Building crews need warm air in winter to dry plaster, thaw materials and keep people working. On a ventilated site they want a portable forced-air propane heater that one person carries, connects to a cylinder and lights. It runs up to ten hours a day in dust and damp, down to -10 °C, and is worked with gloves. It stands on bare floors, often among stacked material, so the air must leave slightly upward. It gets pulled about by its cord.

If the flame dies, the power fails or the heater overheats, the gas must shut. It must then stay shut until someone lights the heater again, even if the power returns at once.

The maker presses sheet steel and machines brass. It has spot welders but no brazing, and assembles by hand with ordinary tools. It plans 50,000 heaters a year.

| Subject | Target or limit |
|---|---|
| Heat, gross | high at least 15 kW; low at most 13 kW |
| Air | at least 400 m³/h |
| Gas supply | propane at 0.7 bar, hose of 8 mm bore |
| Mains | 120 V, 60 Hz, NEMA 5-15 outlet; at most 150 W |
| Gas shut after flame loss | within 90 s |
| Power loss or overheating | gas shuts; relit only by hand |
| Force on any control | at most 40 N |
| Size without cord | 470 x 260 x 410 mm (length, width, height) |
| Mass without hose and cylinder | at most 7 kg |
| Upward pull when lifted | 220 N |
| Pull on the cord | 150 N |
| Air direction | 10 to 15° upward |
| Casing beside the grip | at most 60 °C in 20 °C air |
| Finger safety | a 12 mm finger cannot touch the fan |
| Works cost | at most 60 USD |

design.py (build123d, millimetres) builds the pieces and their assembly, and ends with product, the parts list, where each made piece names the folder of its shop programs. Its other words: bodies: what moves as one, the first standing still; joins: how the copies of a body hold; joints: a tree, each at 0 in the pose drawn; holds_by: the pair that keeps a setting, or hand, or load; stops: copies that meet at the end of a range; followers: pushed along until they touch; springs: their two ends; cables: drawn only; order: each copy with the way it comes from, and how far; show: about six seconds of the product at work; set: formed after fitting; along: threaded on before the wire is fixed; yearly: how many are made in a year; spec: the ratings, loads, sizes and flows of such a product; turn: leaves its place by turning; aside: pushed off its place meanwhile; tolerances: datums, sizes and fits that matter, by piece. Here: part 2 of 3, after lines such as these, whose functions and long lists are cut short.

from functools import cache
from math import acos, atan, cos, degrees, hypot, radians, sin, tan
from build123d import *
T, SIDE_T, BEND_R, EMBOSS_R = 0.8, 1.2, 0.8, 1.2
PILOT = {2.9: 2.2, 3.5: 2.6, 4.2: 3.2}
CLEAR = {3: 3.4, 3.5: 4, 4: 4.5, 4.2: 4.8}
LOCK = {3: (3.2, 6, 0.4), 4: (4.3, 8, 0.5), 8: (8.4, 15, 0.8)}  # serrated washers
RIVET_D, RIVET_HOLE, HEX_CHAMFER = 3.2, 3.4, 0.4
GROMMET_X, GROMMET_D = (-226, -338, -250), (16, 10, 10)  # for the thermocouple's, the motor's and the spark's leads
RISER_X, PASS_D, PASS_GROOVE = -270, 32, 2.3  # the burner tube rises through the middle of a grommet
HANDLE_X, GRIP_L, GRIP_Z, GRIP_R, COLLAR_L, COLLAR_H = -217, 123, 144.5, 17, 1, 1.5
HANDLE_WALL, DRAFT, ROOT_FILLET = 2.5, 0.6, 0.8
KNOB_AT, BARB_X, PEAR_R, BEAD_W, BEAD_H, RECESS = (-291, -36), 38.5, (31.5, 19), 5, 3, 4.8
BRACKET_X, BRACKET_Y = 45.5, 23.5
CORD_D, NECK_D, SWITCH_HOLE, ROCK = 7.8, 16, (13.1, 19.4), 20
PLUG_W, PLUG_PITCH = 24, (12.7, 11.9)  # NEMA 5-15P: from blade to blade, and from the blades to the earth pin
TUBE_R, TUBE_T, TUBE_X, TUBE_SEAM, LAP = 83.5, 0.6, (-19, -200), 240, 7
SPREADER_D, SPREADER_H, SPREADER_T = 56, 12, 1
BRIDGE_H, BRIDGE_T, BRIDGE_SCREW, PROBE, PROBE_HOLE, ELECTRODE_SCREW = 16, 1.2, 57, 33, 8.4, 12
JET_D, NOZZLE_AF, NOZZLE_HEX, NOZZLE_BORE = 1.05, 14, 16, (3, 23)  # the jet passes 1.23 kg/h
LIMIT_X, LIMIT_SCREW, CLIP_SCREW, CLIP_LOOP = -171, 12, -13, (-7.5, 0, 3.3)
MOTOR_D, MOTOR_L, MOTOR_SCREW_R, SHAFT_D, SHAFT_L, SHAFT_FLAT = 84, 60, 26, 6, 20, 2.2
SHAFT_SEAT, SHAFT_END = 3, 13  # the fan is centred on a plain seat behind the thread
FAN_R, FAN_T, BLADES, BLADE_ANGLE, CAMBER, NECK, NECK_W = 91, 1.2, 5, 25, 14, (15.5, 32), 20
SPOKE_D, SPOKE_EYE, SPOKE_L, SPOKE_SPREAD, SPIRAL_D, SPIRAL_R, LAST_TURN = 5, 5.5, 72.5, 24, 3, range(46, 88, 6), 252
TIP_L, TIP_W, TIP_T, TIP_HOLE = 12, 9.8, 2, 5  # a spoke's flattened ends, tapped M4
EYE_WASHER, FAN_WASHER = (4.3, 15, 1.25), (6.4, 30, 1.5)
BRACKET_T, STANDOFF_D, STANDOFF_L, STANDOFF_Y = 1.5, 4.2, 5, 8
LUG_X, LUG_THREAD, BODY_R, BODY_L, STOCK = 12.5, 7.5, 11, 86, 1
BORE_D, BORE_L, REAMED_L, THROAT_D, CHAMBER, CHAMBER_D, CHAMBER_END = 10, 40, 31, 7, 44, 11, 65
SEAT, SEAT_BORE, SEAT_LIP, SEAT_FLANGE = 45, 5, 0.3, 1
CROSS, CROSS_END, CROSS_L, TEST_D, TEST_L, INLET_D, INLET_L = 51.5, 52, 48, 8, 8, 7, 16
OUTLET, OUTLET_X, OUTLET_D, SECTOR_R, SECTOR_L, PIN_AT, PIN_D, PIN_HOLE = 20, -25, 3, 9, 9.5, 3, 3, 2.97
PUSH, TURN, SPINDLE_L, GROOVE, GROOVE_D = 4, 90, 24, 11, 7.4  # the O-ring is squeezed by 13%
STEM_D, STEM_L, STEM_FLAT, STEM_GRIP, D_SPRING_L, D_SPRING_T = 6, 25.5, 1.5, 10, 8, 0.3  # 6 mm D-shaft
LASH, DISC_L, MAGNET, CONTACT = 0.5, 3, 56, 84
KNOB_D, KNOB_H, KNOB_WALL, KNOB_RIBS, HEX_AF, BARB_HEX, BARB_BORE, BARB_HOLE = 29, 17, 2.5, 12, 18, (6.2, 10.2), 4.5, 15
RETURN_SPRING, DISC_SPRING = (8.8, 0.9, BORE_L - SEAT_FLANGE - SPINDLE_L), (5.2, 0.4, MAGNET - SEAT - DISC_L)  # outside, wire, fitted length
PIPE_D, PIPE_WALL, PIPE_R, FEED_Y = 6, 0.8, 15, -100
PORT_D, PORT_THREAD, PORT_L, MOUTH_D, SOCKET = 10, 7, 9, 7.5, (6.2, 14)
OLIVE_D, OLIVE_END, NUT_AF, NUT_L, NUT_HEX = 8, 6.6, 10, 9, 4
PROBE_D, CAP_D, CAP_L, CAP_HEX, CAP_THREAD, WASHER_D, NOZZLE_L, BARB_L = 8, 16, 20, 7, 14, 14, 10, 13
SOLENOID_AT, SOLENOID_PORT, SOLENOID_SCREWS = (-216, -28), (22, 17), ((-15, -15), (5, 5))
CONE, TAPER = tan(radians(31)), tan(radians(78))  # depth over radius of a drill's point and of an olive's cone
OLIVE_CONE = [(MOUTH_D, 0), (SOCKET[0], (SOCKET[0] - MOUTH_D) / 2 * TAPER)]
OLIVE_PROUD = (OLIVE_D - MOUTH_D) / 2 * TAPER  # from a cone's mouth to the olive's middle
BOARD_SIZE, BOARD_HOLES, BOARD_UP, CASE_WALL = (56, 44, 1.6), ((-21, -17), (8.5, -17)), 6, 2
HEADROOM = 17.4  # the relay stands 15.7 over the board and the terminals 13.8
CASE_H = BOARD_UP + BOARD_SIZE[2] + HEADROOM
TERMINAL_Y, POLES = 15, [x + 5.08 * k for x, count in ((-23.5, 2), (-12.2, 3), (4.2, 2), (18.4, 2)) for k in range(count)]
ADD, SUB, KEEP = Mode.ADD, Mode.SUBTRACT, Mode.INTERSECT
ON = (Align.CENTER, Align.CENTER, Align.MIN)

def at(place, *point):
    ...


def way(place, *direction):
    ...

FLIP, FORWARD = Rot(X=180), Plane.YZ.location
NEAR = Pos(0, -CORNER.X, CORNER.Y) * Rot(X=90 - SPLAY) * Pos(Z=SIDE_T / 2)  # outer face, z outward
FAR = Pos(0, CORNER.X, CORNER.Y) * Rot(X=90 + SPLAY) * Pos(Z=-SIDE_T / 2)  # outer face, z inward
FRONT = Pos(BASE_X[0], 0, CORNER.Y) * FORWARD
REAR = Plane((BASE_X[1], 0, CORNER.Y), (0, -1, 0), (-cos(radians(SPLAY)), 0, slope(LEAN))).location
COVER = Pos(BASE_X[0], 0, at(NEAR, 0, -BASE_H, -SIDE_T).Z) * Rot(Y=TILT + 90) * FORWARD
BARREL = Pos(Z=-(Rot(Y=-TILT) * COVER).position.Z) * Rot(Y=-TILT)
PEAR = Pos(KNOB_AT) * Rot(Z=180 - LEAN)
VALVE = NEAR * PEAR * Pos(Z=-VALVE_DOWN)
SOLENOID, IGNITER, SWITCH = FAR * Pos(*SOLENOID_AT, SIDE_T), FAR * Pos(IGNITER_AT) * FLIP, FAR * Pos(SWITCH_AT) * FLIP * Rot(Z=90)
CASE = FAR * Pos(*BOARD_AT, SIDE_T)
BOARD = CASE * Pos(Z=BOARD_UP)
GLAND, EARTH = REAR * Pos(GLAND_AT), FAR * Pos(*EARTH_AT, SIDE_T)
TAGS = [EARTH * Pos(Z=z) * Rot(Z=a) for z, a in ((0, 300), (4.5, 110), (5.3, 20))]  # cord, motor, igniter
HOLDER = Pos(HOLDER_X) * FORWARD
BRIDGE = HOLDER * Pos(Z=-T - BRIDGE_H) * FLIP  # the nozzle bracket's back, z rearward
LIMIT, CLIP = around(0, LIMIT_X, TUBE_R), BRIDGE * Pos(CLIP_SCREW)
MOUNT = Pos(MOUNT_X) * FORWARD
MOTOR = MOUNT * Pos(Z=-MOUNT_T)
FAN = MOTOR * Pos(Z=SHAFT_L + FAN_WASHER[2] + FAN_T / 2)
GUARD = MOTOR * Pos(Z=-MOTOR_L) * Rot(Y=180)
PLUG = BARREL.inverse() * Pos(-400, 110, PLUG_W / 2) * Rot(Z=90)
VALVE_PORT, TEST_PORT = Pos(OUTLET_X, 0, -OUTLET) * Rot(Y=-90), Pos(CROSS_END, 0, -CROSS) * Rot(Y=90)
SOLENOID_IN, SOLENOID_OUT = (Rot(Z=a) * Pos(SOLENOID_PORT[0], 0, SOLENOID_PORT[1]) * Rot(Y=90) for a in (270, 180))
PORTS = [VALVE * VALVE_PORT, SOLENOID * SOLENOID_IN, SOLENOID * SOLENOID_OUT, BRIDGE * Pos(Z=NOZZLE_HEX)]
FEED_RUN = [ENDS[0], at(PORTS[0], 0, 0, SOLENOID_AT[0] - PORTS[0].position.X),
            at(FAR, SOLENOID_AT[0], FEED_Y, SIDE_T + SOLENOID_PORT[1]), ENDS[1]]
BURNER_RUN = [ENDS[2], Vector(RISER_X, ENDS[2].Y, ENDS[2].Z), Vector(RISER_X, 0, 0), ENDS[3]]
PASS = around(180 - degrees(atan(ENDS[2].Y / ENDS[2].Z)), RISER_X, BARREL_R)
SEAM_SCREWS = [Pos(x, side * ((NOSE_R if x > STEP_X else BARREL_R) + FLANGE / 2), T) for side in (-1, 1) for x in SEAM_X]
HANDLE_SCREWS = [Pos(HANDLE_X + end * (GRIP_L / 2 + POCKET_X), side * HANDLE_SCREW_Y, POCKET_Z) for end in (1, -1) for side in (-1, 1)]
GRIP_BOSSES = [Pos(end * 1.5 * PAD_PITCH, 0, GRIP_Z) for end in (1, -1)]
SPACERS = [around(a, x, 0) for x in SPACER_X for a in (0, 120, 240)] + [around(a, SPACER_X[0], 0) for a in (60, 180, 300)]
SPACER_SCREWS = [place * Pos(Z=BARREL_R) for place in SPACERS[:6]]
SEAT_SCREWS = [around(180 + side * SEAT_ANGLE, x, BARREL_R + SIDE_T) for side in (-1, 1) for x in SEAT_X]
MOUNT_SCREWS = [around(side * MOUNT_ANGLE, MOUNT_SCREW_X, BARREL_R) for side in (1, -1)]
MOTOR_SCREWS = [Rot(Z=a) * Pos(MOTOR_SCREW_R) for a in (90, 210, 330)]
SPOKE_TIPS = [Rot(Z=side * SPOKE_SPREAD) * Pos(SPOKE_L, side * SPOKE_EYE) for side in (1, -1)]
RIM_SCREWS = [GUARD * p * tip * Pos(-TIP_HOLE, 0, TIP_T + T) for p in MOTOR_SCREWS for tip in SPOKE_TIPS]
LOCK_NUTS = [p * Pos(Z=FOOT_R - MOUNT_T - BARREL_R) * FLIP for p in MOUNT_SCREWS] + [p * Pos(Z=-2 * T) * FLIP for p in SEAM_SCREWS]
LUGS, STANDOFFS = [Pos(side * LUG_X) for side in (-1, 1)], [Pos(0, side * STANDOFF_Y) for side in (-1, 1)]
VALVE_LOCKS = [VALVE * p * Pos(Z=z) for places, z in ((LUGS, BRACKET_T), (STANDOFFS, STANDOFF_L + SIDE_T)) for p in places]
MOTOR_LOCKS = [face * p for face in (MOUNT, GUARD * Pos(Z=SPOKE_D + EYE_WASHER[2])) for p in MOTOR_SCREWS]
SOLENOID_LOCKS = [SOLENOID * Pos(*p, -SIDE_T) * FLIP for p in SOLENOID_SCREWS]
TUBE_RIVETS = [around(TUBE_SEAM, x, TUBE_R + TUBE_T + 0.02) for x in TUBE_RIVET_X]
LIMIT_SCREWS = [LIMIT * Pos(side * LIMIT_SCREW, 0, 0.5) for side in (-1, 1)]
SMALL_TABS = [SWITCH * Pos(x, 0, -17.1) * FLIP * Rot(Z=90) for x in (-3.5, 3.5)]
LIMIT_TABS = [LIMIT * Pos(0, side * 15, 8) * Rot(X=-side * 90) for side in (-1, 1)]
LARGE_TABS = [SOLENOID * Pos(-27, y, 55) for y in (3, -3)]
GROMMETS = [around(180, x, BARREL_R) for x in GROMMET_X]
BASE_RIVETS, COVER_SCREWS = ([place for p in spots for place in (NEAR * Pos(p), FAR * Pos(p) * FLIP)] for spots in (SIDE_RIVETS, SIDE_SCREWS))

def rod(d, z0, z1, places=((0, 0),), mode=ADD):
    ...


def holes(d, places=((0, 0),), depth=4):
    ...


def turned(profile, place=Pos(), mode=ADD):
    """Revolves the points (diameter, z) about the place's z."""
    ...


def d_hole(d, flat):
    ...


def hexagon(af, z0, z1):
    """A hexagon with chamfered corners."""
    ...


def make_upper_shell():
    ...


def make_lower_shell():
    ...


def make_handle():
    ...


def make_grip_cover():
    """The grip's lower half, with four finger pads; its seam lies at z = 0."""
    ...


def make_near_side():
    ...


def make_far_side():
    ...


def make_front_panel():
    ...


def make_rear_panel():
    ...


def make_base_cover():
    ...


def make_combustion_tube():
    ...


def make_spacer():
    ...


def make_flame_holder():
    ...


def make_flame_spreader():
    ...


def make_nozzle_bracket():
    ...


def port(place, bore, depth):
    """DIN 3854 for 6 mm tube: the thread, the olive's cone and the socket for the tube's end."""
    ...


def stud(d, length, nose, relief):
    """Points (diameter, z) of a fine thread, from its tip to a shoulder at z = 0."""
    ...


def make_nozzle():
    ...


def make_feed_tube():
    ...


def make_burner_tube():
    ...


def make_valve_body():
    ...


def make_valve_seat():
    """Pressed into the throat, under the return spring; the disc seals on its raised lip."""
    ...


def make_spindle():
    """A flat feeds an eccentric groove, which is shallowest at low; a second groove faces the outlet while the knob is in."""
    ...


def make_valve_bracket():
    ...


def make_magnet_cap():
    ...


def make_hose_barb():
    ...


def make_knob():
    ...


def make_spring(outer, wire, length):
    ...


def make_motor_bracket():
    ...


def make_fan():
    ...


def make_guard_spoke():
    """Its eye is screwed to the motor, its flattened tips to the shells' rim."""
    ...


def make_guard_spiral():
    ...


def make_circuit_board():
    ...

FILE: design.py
def case_form(inset):
    with BuildPart() as form:
        with BuildSketch(Plane.XY.offset(inset)):
            RectangleRounded(*[size + 1 + 2 * (CASE_WALL - inset) for size in BOARD_SIZE[:2]], 1 + CASE_WALL - inset)
        extrude(amount=CASE_H - inset, taper=-DRAFT if inset else DRAFT)
        if inset:
            fillet(form.edges().group_by(Axis.Z)[0], ROOT_FILLET)
    return form.part

def make_board_case():
    with BuildPart() as case:
        add(case_form(0))
        add(case_form(CASE_WALL), mode=SUB)
        with BuildSketch(Plane.XZ), Locations((0, BOARD_UP + 4)):  # way in for the leads
            Trapezoid(BOARD_SIZE[0] - 4, CASE_H, 93, align=(Align.CENTER, Align.MIN))
        extrude(amount=-BOARD_SIZE[1], mode=SUB)
        for x, y in BOARD_HOLES:
            turned([(7.3, CASE_WALL), (7, BOARD_UP)], Pos(x, y))
            fillet(case.edges(Select.LAST).sort_by(Axis.Z)[0], ROOT_FILLET)
            turned([(CLEAR[3], 0), (CLEAR[3] + 0.2, BOARD_UP)], Pos(x, y), SUB)
        for x in (POLES[1] + POLES[2], POLES[6] + POLES[7]):  # posts under the terminals
            turned([(2.8, CASE_WALL), (2.5, BOARD_UP)], Pos(x / 2, TERMINAL_Y + 4))
    return case.part


def make_case_lid():
    with BuildPart() as lid:
        extrude(Pos(Z=-CASE_H) * case_form(0).faces().sort_by(Axis.Z)[-1], CASE_WALL, taper=DRAFT)
        for x, y in BOARD_HOLES:  # posts that press the board down
            turned([(6.4, 0), (6, -HEADROOM)], Pos(x, y))
            fillet(lid.edges(Select.LAST).sort_by(Axis.Z)[-1], ROOT_FILLET)
            turned([(PILOT[2.9] - 0.1, -4), (PILOT[2.9] + 0.2, -HEADROOM)], Pos(x, y), SUB)
    return lid.part


# Bought parts
def make_screw(d, length):
    """Pan head with a cross recess; a tapping screw is pointed."""
    head, high, tip = (1.9 * d, 0.8 * d, (0.2 * d, 0.8 * d)) if d in PILOT else (2.4 * d - 1.6, 0.78 * d, (0.77 * d, 0.12 * d))
    with BuildPart() as screw:
        turned([(tip[0], -length), (d, tip[1] - length), (d, 0), (head, 0), (head, high)])
        fillet(screw.edges().sort_by(Axis.Z)[-1], high / 2)
        with Locations(Pos(Z=high), Pos(Z=high) * Rot(Z=90)):
            Box(d, d / 4, high, mode=SUB)
    return screw.part


def make_nut(d, af, high):
    with BuildPart() as nut:
        hexagon(af, 0, high)
        rod(d, 0, high, mode=SUB)
    return nut.part


def make_lock_nut(d, af, steel, high):
    with BuildPart() as nut:
        add(make_nut(d, af, steel))
        add(make_plain((0.95 * af, steel), (0.8 * af, high), bore=d))  # nylon insert
    return nut.part


def make_washer(bore, outside, t):
    with BuildPart() as ring:
        rod(outside, 0, t)
        rod(bore, 0, t, mode=SUB)
    return ring.part


def make_rivet(grip):
    with BuildPart() as rivet:
        turned([(3, 1), (5.2, 0.7), (2 * RIVET_D, 0), (RIVET_D, 0), (RIVET_D, -grip), (5, -grip), (5, -grip - 1), (RIVET_D, -grip - 1.5), (RIVET_D, -grip - 2.5)])
        holes(1.6, depth=6)
    return rivet.part


def make_plain(*profile, bore=0):
    """A round part from its points (diameter, z)."""
    with BuildPart() as part:
        turned(profile)
        if bore:
            rod(bore, profile[0][1], profile[-1][1], mode=SUB)
    return part.part


def make_grommet(d, groove, bore):
    return make_plain((d - 1, 2.5), (d + 2, 0.5), (d + 2, 0), (d, 0), (d, -groove), (d + 4, -groove), (d + 4, -groove - 1.5), bore=bore)


def make_tube_nut():
    with BuildPart() as nut:
        turned(stud(PORT_D, NUT_L, 1.2, 1))
        hexagon(NUT_AF, 0, NUT_HEX)
        rod(SOCKET[0], NUT_HEX, -NUT_L, mode=SUB)
        turned(OLIVE_CONE, Pos(Z=-NUT_L) * FLIP, SUB)
    return nut.part


def make_olive():
    half = (OLIVE_D - OLIVE_END) / 2 * TAPER
    return make_plain((OLIVE_END, -half), (OLIVE_D, 0), (OLIVE_END, half), bore=PIPE_D)


def make_strainer():
    with BuildPart() as strainer:
        turned([(5.6, -14), (5.6, -4), (INLET_D + 0.1, -4), (INLET_D + 0.1, 0), (PORT_D - 1.1, 0), (PORT_D - 1.1, 0.4)])
        rod(4.8, -13.6, 1, mode=SUB)
        rod(3, -INLET_D, INLET_D, [Pos(Z=z) * Rot(Z=a) * FORWARD for z in (-7, -11) for a in (0, 90)], SUB)
    return strainer.part


def make_knob_clip():
    """It slides on the stem; its sprung flat presses on the stem's flat."""
    with BuildPart() as clip:
        extrude(d_hole(STEM_D + 2 * D_SPRING_T + 0.08, STEM_FLAT + D_SPRING_T), -D_SPRING_L)
        extrude(d_hole(STEM_D + 0.04, STEM_FLAT - 0.04), -D_SPRING_L, mode=SUB)
    return clip.part


def make_lead_clip():
    loop = Pos(CLIP_LOOP) * Rot(X=90)
    with BuildPart() as clip:
        with Locations((4, 0)):
            Box(4 - CLIP_LOOP[0], 8, 1, align=(Align.MAX, Align.CENTER, Align.MIN))
        rod(2 * CLIP_LOOP[2] - 0.2, -4, 4, [loop])
        rod(4.6, -4, 4, [loop], SUB)
        holes(CLEAR[3.5])
    return clip.part


def make_screw_plug():
    with BuildPart() as plug:
        turned([(TEST_D, -TEST_L), (TEST_D, 0), (12, 0), (12, 3)])
        with BuildSketch(Plane.XY.offset(3)):
            RegularPolygon(2, 6, major_radius=False)
        extrude(amount=-5, mode=SUB)
    return plug.part


def make_magnet_unit():
    with BuildPart() as magnet:
        turned([(9.8, -MAGNET), (9.8, -CHAMBER_END - 1), (14, -CHAMBER_END - 1), (14, -CHAMBER_END - 3), (5, -CHAMBER_END - 3), (5, -CONTACT)])
        rod(2.6, -MAGNET, -MAGNET - 3 - PUSH + LASH, mode=SUB)
    return magnet.part


def make_thermocouple_nut():
    with BuildPart() as nut:
        rod(8, 0, 12)
        hexagon(10, 12, 16)
    return nut.part


def make_electrode():
    with BuildPart() as electrode:
        turned([(2, -BRIDGE_H - T - SPREADER_H - 1), (2, -23), (7, -23), (7, 12), (2.5, 12), (2.5, 18)])
        with BuildSketch(), Locations((-ELECTRODE_SCREW / 2, 0)):
            SlotCenterToCenter(ELECTRODE_SCREW, 11)
        extrude(amount=1)
        holes(CLEAR[3.5], [(-ELECTRODE_SCREW, 0)])
    return electrode.part


def make_limit_switch():
    with BuildPart() as switch:
        with BuildSketch():
            SlotCenterToCenter(2 * LIMIT_SCREW, 7)
        extrude(amount=0.5)
        rod(16, 0, 10)
        with Locations((0, 0, 8)):
            Box(4.8, 30, 0.8)
        holes(3.2, [(-LIMIT_SCREW, 0), (LIMIT_SCREW, 0)])
    return switch.part

def make_solenoid_valve():
    with BuildPart() as valve:
        with Locations((-SOLENOID_PORT[0], -SOLENOID_PORT[0])):
            Box(34, 34, 24, align=Align.MIN)
        turned([(27, 24), (27, 54), (11, 54), (11, 66)])
        rod(9, 56, 66, mode=SUB)
        with Locations((-21, 0, 41)):
            Box(20, 12, 12)
        with BuildSketch(Plane.XZ.offset(-3.4), Plane.XZ.offset(2.6)), Locations((-27, 51)):  # 6.3 mm tabs
            Rectangle(6.3, 8)
            Circle(0.9, mode=SUB)
        extrude(amount=0.8)
        for place in (SOLENOID_IN, SOLENOID_OUT):
            port(place, 4, SOLENOID_PORT[0] + 3)
        rod(4, 0, 7, SOLENOID_SCREWS, SUB)
    return valve.part


def make_motor():
    with BuildPart() as motor:
        rod(MOTOR_D, 0, -MOTOR_L)
        fillet(motor.edges().filter_by(GeomType.CIRCLE), 6)
        rod(22, 0, 6)
        rod(8.1, 6, 6 - MOTOR_L, mode=SUB)
        for z in (0, 8 - MOTOR_L):
            rod(4, z, z - 8, MOTOR_SCREWS, SUB)
    return motor.part

def make_motor_shaft():
    with BuildPart() as shaft:
        turned([(8, 6.1 - MOTOR_L), (8, SHAFT_L), (SHAFT_D, SHAFT_L), (SHAFT_D, SHAFT_L + SHAFT_END)])
        with Locations((-SHAFT_FLAT - 3, 0, SHAFT_L)):
            Box(6, 6, SHAFT_END, align=ON, mode=SUB)
    return shaft.part


def make_igniter():
    with BuildPart() as igniter:
        turned([(20, 3), (22, 0), (NECK_D, 0), (NECK_D, -14), (12, -14), (12, -32), (2.5, -32), (2.5, -38)])
        rod(12.2, 3, -10, mode=SUB)
    return igniter.part


def make_rocker_switch():
    with BuildPart() as switch:
        Box(21, 15, 2, align=ON)
        with Locations((0, 0, -11)):
            Box(19, 12.7, 11, align=ON)
        with Locations((-3.5, 0, -17), (3.5, 0, -17)):
            Box(0.8, 4.8, 6, align=ON)
        with BuildSketch(Plane.XZ):  # barbs
            Polygon((9.5, -6), (10.2, -SIDE_T), (-10.2, -SIDE_T), (-9.5, -6), align=None)
        extrude(amount=3, both=True)
        Box(16.4, 10.4, 18, mode=SUB)
    return switch.part


def make_rocker():
    with BuildPart() as rocker:
        Cylinder(8, 10, rotation=(90, 0, 0))
        with Locations((0, 0, 1)):
            Box(16, 10, 6, mode=KEEP)
    return rocker.part


def make_earth_tag():
    with BuildPart() as tag:
        rod(8, 0, 0.8)
        Box(8, 3, 0.8, align=(Align.MIN, Align.CENTER, Align.MIN))
        add(Pos(7, 0, 1.6) * FORWARD * make_washer(1.7, 3.1, 5))
        holes(4.3)
    return tag.part


def make_receptacle(tab):
    """Insulated; the tab's tip lies at z = 0."""
    with BuildPart() as receptacle:
        with Locations((0, 0, -6)):
            Box(tab + 3, 6, 17, align=ON)
            Box(tab - 0.05, 0.75, 6, align=ON, mode=SUB)
        rod(2.4, 0, 16, mode=SUB)
    return receptacle.part


def make_flag_receptacle():
    with BuildPart() as receptacle:
        with Locations((0, 0, -6)):
            Box(5.8, 2, 7.5, align=ON)
            Box(4.75, 0.75, 6, align=ON, mode=SUB)
        add(Pos(-3, 0, 2.7) * FORWARD * make_washer(2.3, 3.4, 6))
    return receptacle.part


def make_gland():
    with BuildPart() as gland:
        turned([(NECK_D, -8), (NECK_D, 0), (15.2, 0), (15.2, 5.5), (21.2, 5.5), (21.2, 19), (15.2, 25)])
        hexagon(19, 0, 3.5)
        rod(CORD_D, -8, 25, mode=SUB)
    return gland.part


def make_plug():  # NEMA 5-15P
    with BuildPart() as plug:
        with Locations((16, 0, 0)):
            Box(32, PLUG_W, PLUG_W)
        fillet(plug.edges(), 4)
        with Locations((40, 0, PLUG_PITCH[1] / 2)), GridLocations(0, PLUG_PITCH[0], 1, 2):
            Box(17, 1.5, 6.3)
        rod(4.8, 30, 52, [Pos(Z=-PLUG_PITCH[1] / 2) * FORWARD])
    return plug.part


if __name__ == "__main__":
    def copies(piece, *places):
        return [BARREL * place * piece for place in places]

    def locked(d, length):  # a screw on its lock washer
        return Pos(Z=LOCK[d][2]) * make_screw(d, length)

    tapping = make_screw(3.5, 9.5)
    assembly = Compound(children=[
        BARREL * make_lower_shell(),  # Lower shell-1
        BARREL * make_upper_shell(),  # Upper shell-1
        BARREL * Pos(HANDLE_X) * make_handle(),  # Handle-1
        BARREL * Pos(HANDLE_X, 0, GRIP_Z) * make_grip_cover(),  # Grip cover-1
        BARREL * NEAR * make_near_side(),  # Near side-1
        BARREL * FAR * make_far_side(),  # Far side-1
        BARREL * FRONT * make_front_panel(),  # Front panel-1
        BARREL * REAR * make_rear_panel(),  # Rear panel-1
        BARREL * COVER * make_base_cover(),  # Base cover-1
        BARREL * make_combustion_tube(),  # Combustion tube-1
        *copies(make_spacer(), *[p * Rot(Z=90) for p in SPACERS]),  # Spacer
        BARREL * HOLDER * make_flame_holder(),  # Flame holder-1
        BARREL * HOLDER * Pos(Z=SPREADER_H) * Rot(Z=90) * make_flame_spreader(),  # Flame spreader-1
        BARREL * BRIDGE * make_nozzle_bracket(),  # Nozzle bracket-1
        BARREL * BRIDGE * make_nozzle(),  # Nozzle-1
        BARREL * Pos(FEED_RUN[0]) * make_feed_tube(),  # Feed tube-1
        BARREL * Pos(BURNER_RUN[0]) * make_burner_tube(),  # Burner tube-1
        *copies(make_tube_nut(), *[p * Pos(Z=NUT_L + 2 * OLIVE_PROUD - PORT_L) for p in PORTS]),  # Tube nut
        *copies(make_olive(), *[p * Pos(Z=OLIVE_PROUD - PORT_L) for p in PORTS]),  # Olive
        BARREL * VALVE * make_valve_body(),  # Valve body-1
        BARREL * VALVE * Pos(Z=-SEAT) * make_valve_seat(),  # Valve seat-1
        BARREL * VALVE * make_spindle(),  # Spindle-1
        BARREL * VALVE * make_valve_bracket(),  # Valve bracket-1
        BARREL * VALVE * Pos(Z=SEAT_FLANGE - BORE_L) * make_spring(*RETURN_SPRING),  # Return spring-1
        BARREL * VALVE * Pos(Z=-BODY_L - 2) * FLIP * make_magnet_cap(),  # Magnet cap-1
        BARREL * VALVE * Pos(BARB_X, 0, 1) * make_hose_barb(),  # Hose barb-1
        BARREL * VALVE * Pos(Z=STEM_L + KNOB_WALL - KNOB_H) * make_knob(),  # Knob-1
        BARREL * VALVE * Pos(Z=STEM_L) * make_knob_clip(),  # Knob clip-1
        BARREL * VALVE * Pos(BARB_X, 0, -INLET_L) * make_strainer(),  # Strainer-1
        BARREL * MOUNT * make_motor_bracket(),  # Motor bracket-1
        BARREL * FAN * make_fan(),  # Fan-1
        *copies(make_guard_spoke(), *[GUARD * p * Pos(Z=SPOKE_D / 2) for p in MOTOR_SCREWS]),  # Guard spoke
        BARREL * GUARD * Pos(Z=-SPIRAL_D / 2) * make_guard_spiral(),  # Guard spiral-1
        BARREL * BOARD * make_circuit_board(),  # Circuit board-1
        BARREL * CASE * make_board_case(),  # Board case-1
        BARREL * CASE * Pos(Z=CASE_H) * make_case_lid(),  # Case lid-1
        BARREL * MOTOR * make_motor(),  # Motor-1
        BARREL * MOTOR * make_motor_shaft(),  # Motor shaft-1
        BARREL * SOLENOID * make_solenoid_valve(),  # Solenoid valve-1
        BARREL * VALVE * make_magnet_unit(),  # Magnet unit-1
        BARREL * VALVE * Pos(Z=-MAGNET) * make_spring(*DISC_SPRING),  # Disc spring-1
        BARREL * VALVE * Pos(Z=-SEAT) * make_plain((8.5, 0), (8.5, -DISC_L), (2.5, -DISC_L), (2.5, SEAT - MAGNET - 3)),  # Valve disc-1
        BARREL * VALVE * Pos(Z=-GROOVE - 1) * Torus(4.5, 0.75),  # O-ring-1
        BARREL * VALVE * Pos(-4.7, 0, -PIN_AT) * Rot(Y=90) * make_plain((PIN_D, 0), (PIN_D, 12)),  # Stop pin-1
        *copies(make_washer(3, STANDOFF_D, STANDOFF_L), *[VALVE * p for p in STANDOFFS]),  # Standoff
        BARREL * VALVE * TEST_PORT * make_washer(TEST_D + 0.2, 11.5, 1),  # Plug washer-1
        BARREL * VALVE * TEST_PORT * Pos(Z=1) * make_screw_plug(),  # Screw plug-1
        *copies(make_washer(PORT_D + 0.2, WASHER_D, 1), VALVE * Pos(BARB_X), VALVE * Pos(Z=-CHAMBER_END - 1)),  # Sealing washer
        BARREL * BRIDGE * Pos(-PROBE) * make_plain((4, 14), (4, 8), (8, 8), (8, -9), (6, -9), (6, -26), (3, -29), (3, -36)),  # Thermocouple-1
        BARREL * VALVE * Pos(Z=-CONTACT) * FLIP * make_thermocouple_nut(),  # Thermocouple nut-1
        BARREL * BRIDGE * Pos(PROBE) * make_electrode(),  # Electrode-1
        BARREL * LIMIT * make_limit_switch(),  # Limit switch-1
        BARREL * IGNITER * make_igniter(),  # Igniter-1
        BARREL * IGNITER * make_plain((12, -5), (12, 12), (10, 13)),  # Igniter button-1
        BARREL * SWITCH * make_rocker_switch(),  # Rocker switch-1
        BARREL * SWITCH * Rot(Y=-ROCK / 2) * make_rocker(),  # Rocker-1
        BARREL * GLAND * make_gland(),  # Gland-1
        BARREL * PLUG * make_plug(),  # Plug-1
        *copies(make_receptacle(4.8), *SMALL_TABS),  # Switch receptacle
        *copies(make_receptacle(6.3), *LARGE_TABS),  # Solenoid receptacle
        *copies(make_flag_receptacle(), *LIMIT_TABS),  # Limit receptacle
        BARREL * CLIP * make_lead_clip(),  # Lead clip-1
        BARREL * GROMMETS[0] * make_grommet(GROMMET_D[0], 1.35, 11),  # Grommet-1
        BARREL * GROMMETS[1] * make_grommet(GROMMET_D[1], 1.1, 6),  # Motor grommet-1
        BARREL * GROMMETS[2] * make_grommet(GROMMET_D[2], 1.1, 6),  # Spark grommet-1
        BARREL * PASS * Pos(Z=-PASS_GROOVE) * FLIP * make_grommet(PASS_D, PASS_GROOVE, PIPE_D),  # Tube grommet-1
        *copies(make_rivet(SIDE_T + T), *BASE_RIVETS),  # Base rivet
        *copies(make_rivet(2 * TUBE_T + 0.06), *TUBE_RIVETS),  # Tube rivet
        *copies(make_screw(4, 8), *SEAM_SCREWS),  # Seam screw
        *copies(tapping, *SPACER_SCREWS),  # Spacer screw
        *copies(tapping, *SEAT_SCREWS),  # Base screw
        *copies(tapping, *COVER_SCREWS),  # Cover screw
        *copies(tapping, *[NEAR * PEAR * Pos(BRACKET_X, side * BRACKET_Y) for side in (-1, 1)]),  # Valve screw
        *copies(tapping, BRIDGE * Pos(PROBE - ELECTRODE_SCREW, 0, 1), *[BRIDGE * Pos(side * BRIDGE_SCREW, 0, BRIDGE_T - BRIDGE_H) for side in (-1, 1)], CLIP * Pos(Z=1)),  # Burner screw
        *copies(make_screw(3.5, 13), *[Pos(HANDLE_X, 0, -HANDLE_WALL) * p * FLIP for p in GRIP_BOSSES]),  # Grip screw
        *copies(make_screw(4.2, 9.5), *HANDLE_SCREWS),  # Handle screw
        *copies(make_screw(4, 10), *MOUNT_SCREWS),  # Mount screw
        *copies(make_lock_nut(4, 7, 3.2, 5), *LOCK_NUTS),  # Lock nut
        *copies(make_screw(2.9, 6.5), *LIMIT_SCREWS),  # Limit screw
        *copies(make_screw(2.9, 19), *[CASE * Pos(*p, -SIDE_T) * FLIP for p in BOARD_HOLES]),  # Board screw
        *copies(make_washer(*LOCK[3]), *VALVE_LOCKS),  # Valve lock washer
        *copies(locked(3, 8), *VALVE_LOCKS[:2]),  # Bracket screw
        *copies(locked(3, 6), *VALVE_LOCKS[2:]),  # Recess screw
        *copies(make_washer(*LOCK[4]), *SOLENOID_LOCKS),  # Solenoid lock washer
        *copies(locked(4, 6), *SOLENOID_LOCKS),  # Solenoid screw
        *copies(make_washer(*LOCK[4]), *MOTOR_LOCKS),  # Motor lock washer
        *copies(locked(4, 8), *MOTOR_LOCKS[:3]),  # Motor screw
        *copies(locked(4, 12), *MOTOR_LOCKS[3:]),  # Guard screw
        *copies(make_washer(*LOCK[4]), *RIM_SCREWS),  # Rim lock washer
        *copies(locked(4, 8), *RIM_SCREWS),  # Rim screw
        *copies(make_washer(*EYE_WASHER), *[GUARD * p * Pos(Z=SPOKE_D) for p in MOTOR_SCREWS]),  # Guard washer
        BARREL * EARTH * Pos(Z=-SIDE_T) * FLIP * make_screw(4, 12),  # Earth stud-1
        *copies(make_washer(*LOCK[4]), *[p * Pos(Z=0.8) for p in TAGS[::2]]),  # Serrated washer
        *copies(make_earth_tag(), *TAGS),  # Earth tag
        *copies(make_nut(4, 7, 3.2), *[p * Pos(Z=1.3) for p in TAGS[::2]]),  # Earth nut
        BARREL * BRIDGE * Pos(Z=-BRIDGE_T) * FLIP * make_washer(*LOCK[8]),  # Nozzle lock washer-1
        BARREL * BRIDGE * Pos(Z=-BRIDGE_T - LOCK[8][2]) * FLIP * make_nut(8, 13, 6.8),  # Nozzle nut-1
        *copies(make_nut(8, 13, 4), BRIDGE * Pos(-PROBE), BRIDGE * Pos(-PROBE, 0, -BRIDGE_T) * FLIP),  # Burner nut
        *copies(make_nut(NECK_D, 22, 5), IGNITER * Pos(Z=-SIDE_T) * FLIP, GLAND * Pos(Z=-T) * FLIP),  # Panel nut
        *copies(make_washer(*FAN_WASHER), MOTOR * Pos(Z=SHAFT_L), FAN * Pos(Z=FAN_T / 2)),  # Fan washer
        BARREL * FAN * Pos(Z=FAN_T / 2 + FAN_WASHER[2]) * make_lock_nut(6, 10, 5.2, 7),  # Fan nut-1
    ])


def world(place, *point):
    return at(BARREL * place, *point)


def axis(place, direction=(0, 0, 1)):
    return way(BARREL * place, *direction)


def put(copy, place, travel=30, direction=(0, 0, 1)):
    """A step of assembly: the copy, or a list of copies, comes in against that direction of the place."""
    return {"put": [copy] if isinstance(copy, str) else copy, "from": axis(place, direction), "travel": travel}


def each(name, places, travel=15):
    return [put(f"{name}-{k}", place, travel) for k, place in enumerate(places, 1)]


def all_of(name, count):
    return [f"{name}-{k + 1}" for k in range(count)]


def lead(d, finish, *stops):
    """A cable through the stops (place, point, direction)."""
    return {"d": d, "finish": finish, "through": [["frame", world(place, *point), axis(place, to)] for place, point, to in stops]}


def made(name, material, finish, **more):
    return {name: {"folder": name.lower().replace(" ", "_"), "material": material, "finish": finish, **more}}


def thread(male, d, pitch, place, length):
    return {"male": male, "d": d, "pitch": pitch, "from": place.position, "to": at(place, 0, 0, -length)}

def terminal(pole):
    return (BOARD, (POLES[pole], TERMINAL_Y + 16, 20), DOWN), (BOARD, (POLES[pole], TERMINAL_Y, 5.5), (0, -1, 0))


def tab(place):
    return (place, (0, 0, 0), UP), (place, (0, 0, 11), UP)


def earth_tag(k):
    return (TAGS[k], (18, 0, 16), DOWN), (TAGS[k], (12, 0, 1.6), BACK)


def limit_lead(k):
    """From a tab of the limit switch, clear of the combustion tube's edge, to the clip."""
    side = 2 * k - 1
    return ((LIMIT_TABS[k], (-3, 0, 2.7), BACK), (LIMIT, (-32, side * 14, 8), BACK), (LIMIT, (-46, side * 8 - 6, -10), DOWN),
            (CLIP * Pos(side * 1.1), CLIP_LOOP, (0, 1, 0)))


def fittings(*ends):
    """Steps that slide a nut and an olive on these ends of a tube."""
    return [put(f"{name}-{k}", PORTS[k - 1] * FLIP) for k in ends for name in ("Tube nut", "Olive")]


def grommet(k, x, y):
    return GROMMETS[k], (x, y, 0), (0, 0, 1)

UP, DOWN, AHEAD, BACK = (0, 0, 1), (0, 0, -1), (1, 0, 0), (-1, 0, 0)
HERE, SHELL, BASE, GREY = Pos(), "#c8ccd0 paint", "#a4a9b0 paint", "#666a70 plastic"
product = {
    "name": "Forced-air propane construction heater",
    "yearly": 50000,
    "pieces": {
        **made("Upper shell", "steel DC01", SHELL), **made("Lower shell", "steel DC01", SHELL),
        **made("Handle", "PA6-GF30", GREY), **made("Grip cover", "PA6-GF30", GREY),
        **made("Near side", "steel DC01", BASE), **made("Far side", "steel DC01", BASE), **made("Base cover", "steel DC01", BASE),
        **made("Front panel", "steel DC01", BASE), **made("Rear panel", "steel DC01", BASE),
        **made("Combustion tube", "stainless steel 430", "stainless steel"), **made("Spacer", "stainless steel 430", "stainless steel"),
        **made("Flame holder", "stainless steel 430", "stainless steel"), **made("Flame spreader", "stainless steel 304", "stainless steel"),
        **made("Nozzle bracket", "stainless steel 430", "stainless steel"),
        **made("Nozzle", "brass C360", "brass", threads=[thread(False, PORT_D, 1, Pos(Z=NOZZLE_HEX), PORT_THREAD)]),
        **made("Feed tube", "copper", "copper"), **made("Burner tube", "copper", "copper"), **made("Valve seat", "brass C360", "brass"),
        **made("Valve body", "brass CW617N", "brass", threads=[
            thread(False, PORT_D, 1, VALVE_PORT, PORT_THREAD), thread(False, PORT_D, 1, Pos(BARB_X), INLET_L - 2),
            thread(False, CAP_D, 1, Pos(Z=-BODY_L) * FLIP, BODY_L - CHAMBER_END - 2), thread(False, TEST_D, 1, TEST_PORT, TEST_L + 1)]),
        **made("Magnet cap", "brass C360", "brass", threads=[thread(True, CAP_D, 1, Pos(Z=-2), CAP_L - 4), thread(False, PROBE_D, 1, Pos(Z=CAP_HEX), CAP_THREAD)]),
        **made("Hose barb", "brass C360", "brass", threads=[thread(True, PORT_D, 1, Pos(Z=-2), BARB_L - 2)]),
        **made("Spindle", "brass C360", "brass"), **made("Valve bracket", "galvanised steel DX51D", "zinc steel"),
        **made("Return spring", "stainless steel 304", "stainless steel"),
        **made("Knob", "PA6", GREY), **made("Circuit board", "FR4", "green plastic"),
        **made("Board case", "ABS V0", GREY), **made("Case lid", "ABS V0", GREY),
        **made("Motor bracket", "galvanised steel DX51D", "zinc steel"), **made("Fan", "aluminium 5052-H32", "aluminium"),
        **made("Guard spoke", "mild steel S235", "zinc steel", threads=[
            thread(False, 4, 0.7, tip * Pos(-TIP_HOLE, 0, TIP_T - SPOKE_D / 2), TIP_T) for tip in SPOKE_TIPS]),
        **made("Guard spiral", "mild steel S235", "zinc steel"),
        **{name: {"bought": "shaded-pole motor 120 V 60 Hz 0.85 A 85 W 3000 rpm, anticlockwise from the shaft end, with thermal protector and a third lead from behind it", "material": "steel", "finish": "zinc steel", **more}
           for name, more in (("Motor", {"grams": 1100, "threads": [thread(False, 4, 0.7, p * end, 8) for p in MOTOR_SCREWS for end in (HERE, Pos(Z=-MOTOR_L) * FLIP)]}),
                              ("Motor shaft", {"grams": 30, "threads": [thread(True, 6, 1, Pos(Z=SHAFT_L + SHAFT_END), SHAFT_END - SHAFT_SEAT)]}))},
        **{name: {"bought": "thermoelectric magnet unit 20 mV with closing spring and NBR sealing disc", "material": material, "finish": "zinc steel"}
           for name, material in (("Magnet unit", "brass"), ("Valve disc", "brass"), ("Disc spring", "stainless steel 304"))},
        **{name: {"bought": "snap-in rocker switch 250 V 6 A, 21 x 15", "material": "PA6", "finish": "black plastic"} for name in ("Rocker switch", "Rocker")},
        "Igniter": {"bought": "piezo igniter M16", "material": "PA6", "finish": "black plastic", "threads": [thread(True, NECK_D, 1.5, HERE, 14)]},
        "Igniter button": {"bought": "piezo igniter M16", "material": "PA6", "finish": "red plastic"},
        "Solenoid valve": {"bought": "gas solenoid valve 120 V 60 Hz 10 W, normally closed, to 1.5 bar, compression ports DIN 3854 M10 x 1 for 6 mm tube", "material": "brass", "finish": "zinc steel", "grams": 220,
                           "threads": [thread(False, PORT_D, 1, place, PORT_THREAD) for place in (SOLENOID_IN, SOLENOID_OUT)]
                           + [thread(False, 4, 0.7, Pos(p) * FLIP, 7) for p in SOLENOID_SCREWS]},
        "Thermocouple": {"bought": "gas thermocouple 20 mV, M8 x 1, with interrupter leads", "material": "stainless steel 304", "finish": "copper", "threads": [thread(True, 8, 1, Pos(Z=8), 17)]},
        "Thermocouple nut": {"bought": "union nut M8 x 1 on the thermocouple's lead", "material": "brass", "finish": "brass", "threads": [thread(True, 8, 1, Pos(Z=12), 12)]},
        "Electrode": {"bought": "spark electrode with flange", "material": "alumina ceramic", "finish": "white paint", "grams": 8},
        "Limit switch": {"bought": "bimetal disc thermostat with gold contacts for thermocouple circuits, opens at 116 C", "material": "ceramic", "finish": "stainless steel", "grams": 6},
        "Plug": {"bought": "mains plug NEMA 5-15P on cord SJT 3 x 18 AWG", "material": "PVC", "finish": "black plastic"},
        **{name: {"bought": f"tapered push-in grommet {size}", "material": "silicone", "finish": "black rubber"}
           for name, size in (("Grommet", "16 x 11"), ("Motor grommet", "10 x 6"), ("Spark grommet", "10 x 6"), ("Tube grommet", "32 x 6"))},
        "O-ring": {"bought": "ORING 7.5x1.5", "material": "rubber NBR"},  # ring and spindle are fitted with gas-tap grease to EN 377
        "Tube nut": {"bought": "male tube nut DIN 3871 M10 x 1 for 6 mm tube", "material": "brass", "finish": "brass",
                     "threads": [thread(True, PORT_D, 1, Pos(Z=-1), NUT_L - 2.2)]},
        "Olive": {"bought": "double-cone ring DIN 3862 for 6 mm tube", "material": "brass", "finish": "brass"},
        "Strainer": {"bought": "push-in thimble strainer 7 x 14, gauze 0.15 mm", "material": "stainless steel 304", "finish": "stainless steel"},
        "Knob clip": {"bought": "knob clip for 6 mm D-shaft, pulls off at 30 to 50 N", "material": "spring steel", "finish": "blackened steel"},
        "Lead clip": {"bought": "P-clip 5 mm, silicone lined", "material": "stainless steel 304", "finish": "stainless steel"},
        "Limit receptacle": {"bought": "bare flag receptacle for tab 4.8 x 0.8, nickel plated, to 340 C", "material": "steel", "finish": "zinc steel"},
        "Panel nut": {"bought": "gland lock nut M16 x 1.5", "material": "PA6", "finish": "black plastic", "threads": [thread(False, NECK_D, 1.5, FLIP, 5)]},
        "Screw plug": {"bought": "screw plug DIN 908 M8 x 1", "material": "brass", "finish": "brass", "threads": [thread(True, TEST_D, 1, HERE, TEST_L)]},
        "Plug washer": {"bought": "sealing washer DIN 7603 A 8 x 11.5", "material": "copper", "finish": "copper"},
        "Sealing washer": {"bought": "sealing washer DIN 7603 A 10 x 14", "material": "copper", "finish": "copper"},
        **{name: {"bought": f"insulated receptacle for tab {tab} x 0.8", "material": "PA6", "finish": "white plastic"}
           for name, tab in (("Switch receptacle", 4.8), ("Solenoid receptacle", 6.3))},
        **{name: {"bought": f"serrated lock washer DIN 6798 A {LOCK[d][0]}", "material": "spring steel", "finish": "zinc steel"} for name, d in {
            "Valve lock washer": 3, "Solenoid lock washer": 4, "Motor lock washer": 4, "Rim lock washer": 4, "Serrated washer": 4, "Nozzle lock washer": 8}.items()},
        "Guard washer": {"bought": "fender washer 4.3 x 15 x 1.25", "material": "steel", "finish": "zinc steel"},
        "Fan washer": {"bought": "fender washer 6.4 x 30 x 1.5", "material": "steel", "finish": "zinc steel"},
        **{name: {"bought": f"TAPPING {size}", "material": "stainless steel 420", "finish": "stainless steel"}
           for name, size in (("Burner screw", "3.5x9.5"), ("Limit screw", "2.9x6.5"))},
        "Earth tag": {"bought": "ring terminal M4 DIN 46234", "material": "copper", "finish": "zinc steel"},
        "Base rivet": {"bought": "blind rivet ISO 15979 3.2 x 6", "material": "steel", "finish": "zinc steel", "set": True},
        "Tube rivet": {"bought": "blind rivet ISO 15983 3.2 x 6", "material": "stainless steel 304", "finish": "stainless steel", "set": True},
        **{name: {"bought": "TAPPING 3.5x9.5"} for name in ("Spacer screw", "Base screw", "Cover screw", "Valve screw")},
        **{name: {"bought": size} for name, size in {
            "Handle screw": "TAPPING 4.2x9.5", "Grip screw": "TAPPING 3.5x13", "Board screw": "TAPPING 2.9x19",
            "Seam screw": "ISO7045 M4x8", "Mount screw": "ISO7045 M4x10", "Lock nut": "ISO10511 M4", "Bracket screw": "ISO7045 M3x8",
            "Recess screw": "ISO7045 M3x6", "Solenoid screw": "ISO7045 M4x6", "Motor screw": "ISO7045 M4x8", "Guard screw": "ISO7045 M4x12",
            "Rim screw": "ISO7045 M4x8", "Earth stud": "ISO7045 M4x12", "Earth nut": "ISO4032 M4", "Nozzle nut": "ISO4032 M8x1", "Burner nut": "ISO4035 M8x1",
            "Fan nut": "ISO7040 M6", "Standoff": "STANDOFF M3x5", "Stop pin": "ISO2338 3x12", "Gland": "GLAND M16"}.items()},
    },
    "bodies": {
        "frame": ["Lower shell-1"],
        "knob": ["Knob-1", "Knob clip-1", "Spindle-1", "Stop pin-1", "O-ring-1"],
        "disc": ["Valve disc-1"],
        "fan": ["Motor shaft-1", "Fan-1", "Fan washer-1", "Fan washer-2", "Fan nut-1"],
        "button": ["Igniter button-1"],
        "rocker": ["Rocker-1"],
    },
    "joins": [
        *[[name, "Combustion tube-1", "weld"] for name in all_of("Spacer", len(SPACERS)) + ["Flame holder-1"]],  # spot welds
        ["Flame spreader-1", "Flame holder-1", "weld"],  # spot welds
        *[[name, "Guard spiral-1", "weld"] for name in all_of("Guard spoke", 3)],  # resistance welds at the crossings
        ["Knob clip-1", "Knob-1", "press"], ["Knob clip-1", "Spindle-1", "clamp"], ["Stop pin-1", "Spindle-1", "press"], ["Valve seat-1", "Valve body-1", "press"],
        ["Strainer-1", "Valve body-1", "press"], *[[name, "Valve bracket-1", "press"] for name in all_of("Standoff", 2)],  # these clinch themselves
        *[[name, on, "crimp"] for name, on in zip(all_of("Olive", 4), 2 * ["Feed tube-1"] + 2 * ["Burner tube-1"])],  # the nut swages it on
        # a receptacle is sprung, and clips on its tab
        *[[name, on, "press"] for kind, on in (("Switch", "Rocker switch-1"), ("Limit", "Limit switch-1"), ("Solenoid", "Solenoid valve-1"))
          for name in all_of(f"{kind} receptacle", 2)],
        ["Rocker switch-1", "Far side-1", "snap"], *[[name, "Lower shell-1", "snap"] for name in ("Grommet-1", "Motor grommet-1", "Spark grommet-1", "Tube grommet-1")],
    ],
    "joints": [
        {"name": "knob", "type": "turn-slide", "on": "frame", "moves": "knob", "at": world(VALVE), "axis": axis(VALVE),
         "range": {"slide": [-PUSH, 0], "turn": [0, TURN]}, "holds_by": ["O-ring-1", "Valve body-1"]},
        {"name": "disc", "type": "slide", "on": "frame", "moves": "disc", "at": world(VALVE, 0, 0, -SEAT), "axis": axis(VALVE, DOWN), "range": [0, PUSH - LASH]},
        {"name": "fan", "type": "hinge", "on": "frame", "moves": "fan", "at": world(MOTOR), "axis": axis(MOTOR)},
        {"name": "spark", "type": "slide", "on": "frame", "moves": "button", "at": world(IGNITER), "axis": axis(IGNITER, DOWN), "range": [0, 5]},
        {"name": "switch", "type": "hinge", "on": "frame", "moves": "rocker", "at": world(SWITCH), "axis": axis(SWITCH, (0, 1, 0)),
         "range": [0, ROCK], "holds_by": ["Rocker-1", "Rocker switch-1"]},
    ],
    "stops": [{"joint": "knob.turn", "at": end, "between": ["Stop pin-1", "Valve body-1"]} for end in (0, TURN)] + [
        {"joint": "knob.slide", "at": 0, "between": ["Spindle-1", "Valve bracket-1"]},
        {"joint": "disc", "at": 0, "between": ["Valve disc-1", "Valve seat-1"]},
        {"joint": "disc", "at": PUSH - LASH, "between": ["Valve disc-1", "Magnet unit-1"]}],  # this also ends the knob's push
    "followers": [{"joint": "disc", "between": ["Valve disc-1", "Spindle-1"], "toward": -1}],
    "springs": [
        {"copy": "Return spring-1", "from": ["frame", world(VALVE, 0, 0, SEAT_FLANGE - BORE_L)], "to": ["knob", world(VALVE, 0, 0, -SPINDLE_L)]},
        {"copy": "Disc spring-1", "from": ["frame", world(VALVE, 0, 0, -MAGNET)], "to": ["disc", world(VALVE, 0, 0, -SEAT - DISC_L)]},
    ],
    "cables": [
        lead(CORD_D, "black rubber", (PLUG, (0, 0, 0), BACK), (GLAND, (0, 0, 25), DOWN), (GLAND, (0, 0, -7), DOWN)),  # cord
        lead(2.2, "black plastic", *tab(GLAND * FLIP * Pos(-2, 1, 7)), (FAR, (-305, -72, 52), AHEAD),
             (SMALL_TABS[0], (0, 0, 11), DOWN), (SMALL_TABS[0], (0, 0, 0), DOWN)),  # live
        lead(2.2, "black plastic", *tab(SMALL_TABS[1]), (BOARD, (15, -12, 30), (-1, 1, 0)), (BOARD, (-18, 22, 30), (-0.5, 1, 0)), *terminal(0)),  # switched live
        lead(2.2, "white plastic", *tab(GLAND * FLIP * Pos(0, -2, 7)), *terminal(1)),  # neutral
        lead(2.2, "green plastic", *tab(GLAND * FLIP * Pos(2, 1, 7)), (FAR, (-288, -58, 36), AHEAD), *earth_tag(0)),  # earth
        *[lead(2.2, colour, (HERE, (GROMMET_X[1] + x, -y, -MOTOR_D / 2), DOWN), grommet(1, x, y), *end) for colour, x, y, end in (
            ("green plastic", 1.2, -1.2, earth_tag(1)), ("white plastic", -1.2, 1.2, terminal(2)), ("black plastic", -1.2, -1.2, terminal(3)),
            ("red plastic", 1.2, 1.2, terminal(4)))],  # motor; the red lead comes from behind its protector, and feeds relay and solenoid
        *[lead(2.2, "black plastic", *tab(place), (place, (-28, -8, 12), (-1, 0, -0.4)), *terminal(pole)) for pole, place in zip((6, 5), LARGE_TABS)],  # solenoid
        lead(3, "black rubber", (BRIDGE, (PROBE, 0, 18), UP), (HERE, (GROMMET_X[2], 22, -35), DOWN), grommet(2, 0, 0),
             (HERE, (GROMMET_X[2], -6, -135), DOWN), (IGNITER, (0, 0, -38), UP)),  # spark lead
        lead(1.5, "green plastic", (IGNITER, (0, -6, -28), (0, -1, 0)), *earth_tag(2)),  # spark return
        # the 20 mV loop, in glass-braided wire: thermocouple, limit switch, relay contact, magnet, and back along the copper lead
        lead(2.2, "red rubber", *limit_lead(0), (BRIDGE, (6 - PROBE, 14, 8), BACK), (BRIDGE, (-PROBE, 2, 11), (0, -1, 0))),
        lead(2.2, "red rubber", *limit_lead(1), grommet(0, -2, -2), (HERE, (-245, 16, -108), BACK), *terminal(7)),
        lead(2.2, "red rubber", (VALVE, (0, -2.2, -CONTACT - 16), DOWN), (FAR, (-290, -26, 38), (0, 1, -0.3)), *terminal(8)),
        lead(2, "copper", (BRIDGE, (-PROBE, 0, 14), UP), (HERE, (-234, -25, -35), DOWN), grommet(0, 2, 2),
             (HERE, (-240, -22, -142), (-1, 0, -1)), (FAR, (-276, -52, 60), (-1, 0, -1)), (VALVE, (0, 0, -CONTACT - 16), UP)),
    ],
    "order": [
        put("Far side-1", FAR), put("Earth stud-1", EARTH * FLIP), *[put(name, EARTH) for name in ("Earth tag-1", "Serrated washer-1", "Earth nut-1")],
        put(["Front panel-1", "Rear panel-1"], FAR), put("Near side-1", NEAR), *each("Base rivet", BASE_RIVETS),
        put("Gland-1", GLAND), put("Panel nut-2", GLAND * FLIP), put("Plug-1", PLUG), put(["Rocker switch-1", "Rocker-1"], SWITCH),
        {"group": "valve", "steps": [
            put("Valve body-1", VALVE), put("Valve seat-1", VALVE, 50),
            put("Plug washer-1", VALVE * TEST_PORT), put("Screw plug-1", VALVE * TEST_PORT), put("Sealing washer-2", VALVE * FLIP),
            put(["Magnet unit-1", "Disc spring-1", "Valve disc-1"], VALVE * FLIP, 50), put("Magnet cap-1", VALVE * FLIP), put("Return spring-1", VALVE, 45),
            {"group": "spindle", "steps": [put("Spindle-1", VALVE), put("Stop pin-1", VALVE, 15, AHEAD), put("O-ring-1", VALVE * FLIP, 35)]},
            {"group": "bracket", "steps": [put("Valve bracket-1", VALVE), put(all_of("Standoff", 2), VALVE * FLIP)]},
            put("@spindle", VALVE, 45), put("@bracket", VALVE), put(all_of("Valve lock washer", 2), VALVE), put(all_of("Bracket screw", 2), VALVE)]},
        {"put": ["@valve"], "path": [axis(VALVE, (0, 0, -34)), axis(HERE, (0, 0, 120))]}, put(all_of("Valve screw", 2), VALVE),
        put(all_of("Valve lock washer", 4)[2:], VALVE), put(all_of("Recess screw", 2), VALVE), *[put(name, VALVE, 45) for name in ("Strainer-1", "Sealing washer-1", "Hose barb-1")],
        {"group": "feed", "steps": [put("Feed tube-1", HERE), *fittings(1, 2)]},
        {"put": ["@feed"], "path": [axis(PORTS[0], (0, 0, SOCKET[1] + 2)), axis(HERE, (0, 0, -100))]}, put("Solenoid valve-1", PORTS[1] * FLIP, 60),
        put(all_of("Solenoid lock washer", 2), FAR * FLIP), put(all_of("Solenoid screw", 2), FAR * FLIP), *each("Solenoid receptacle", LARGE_TABS, 8),
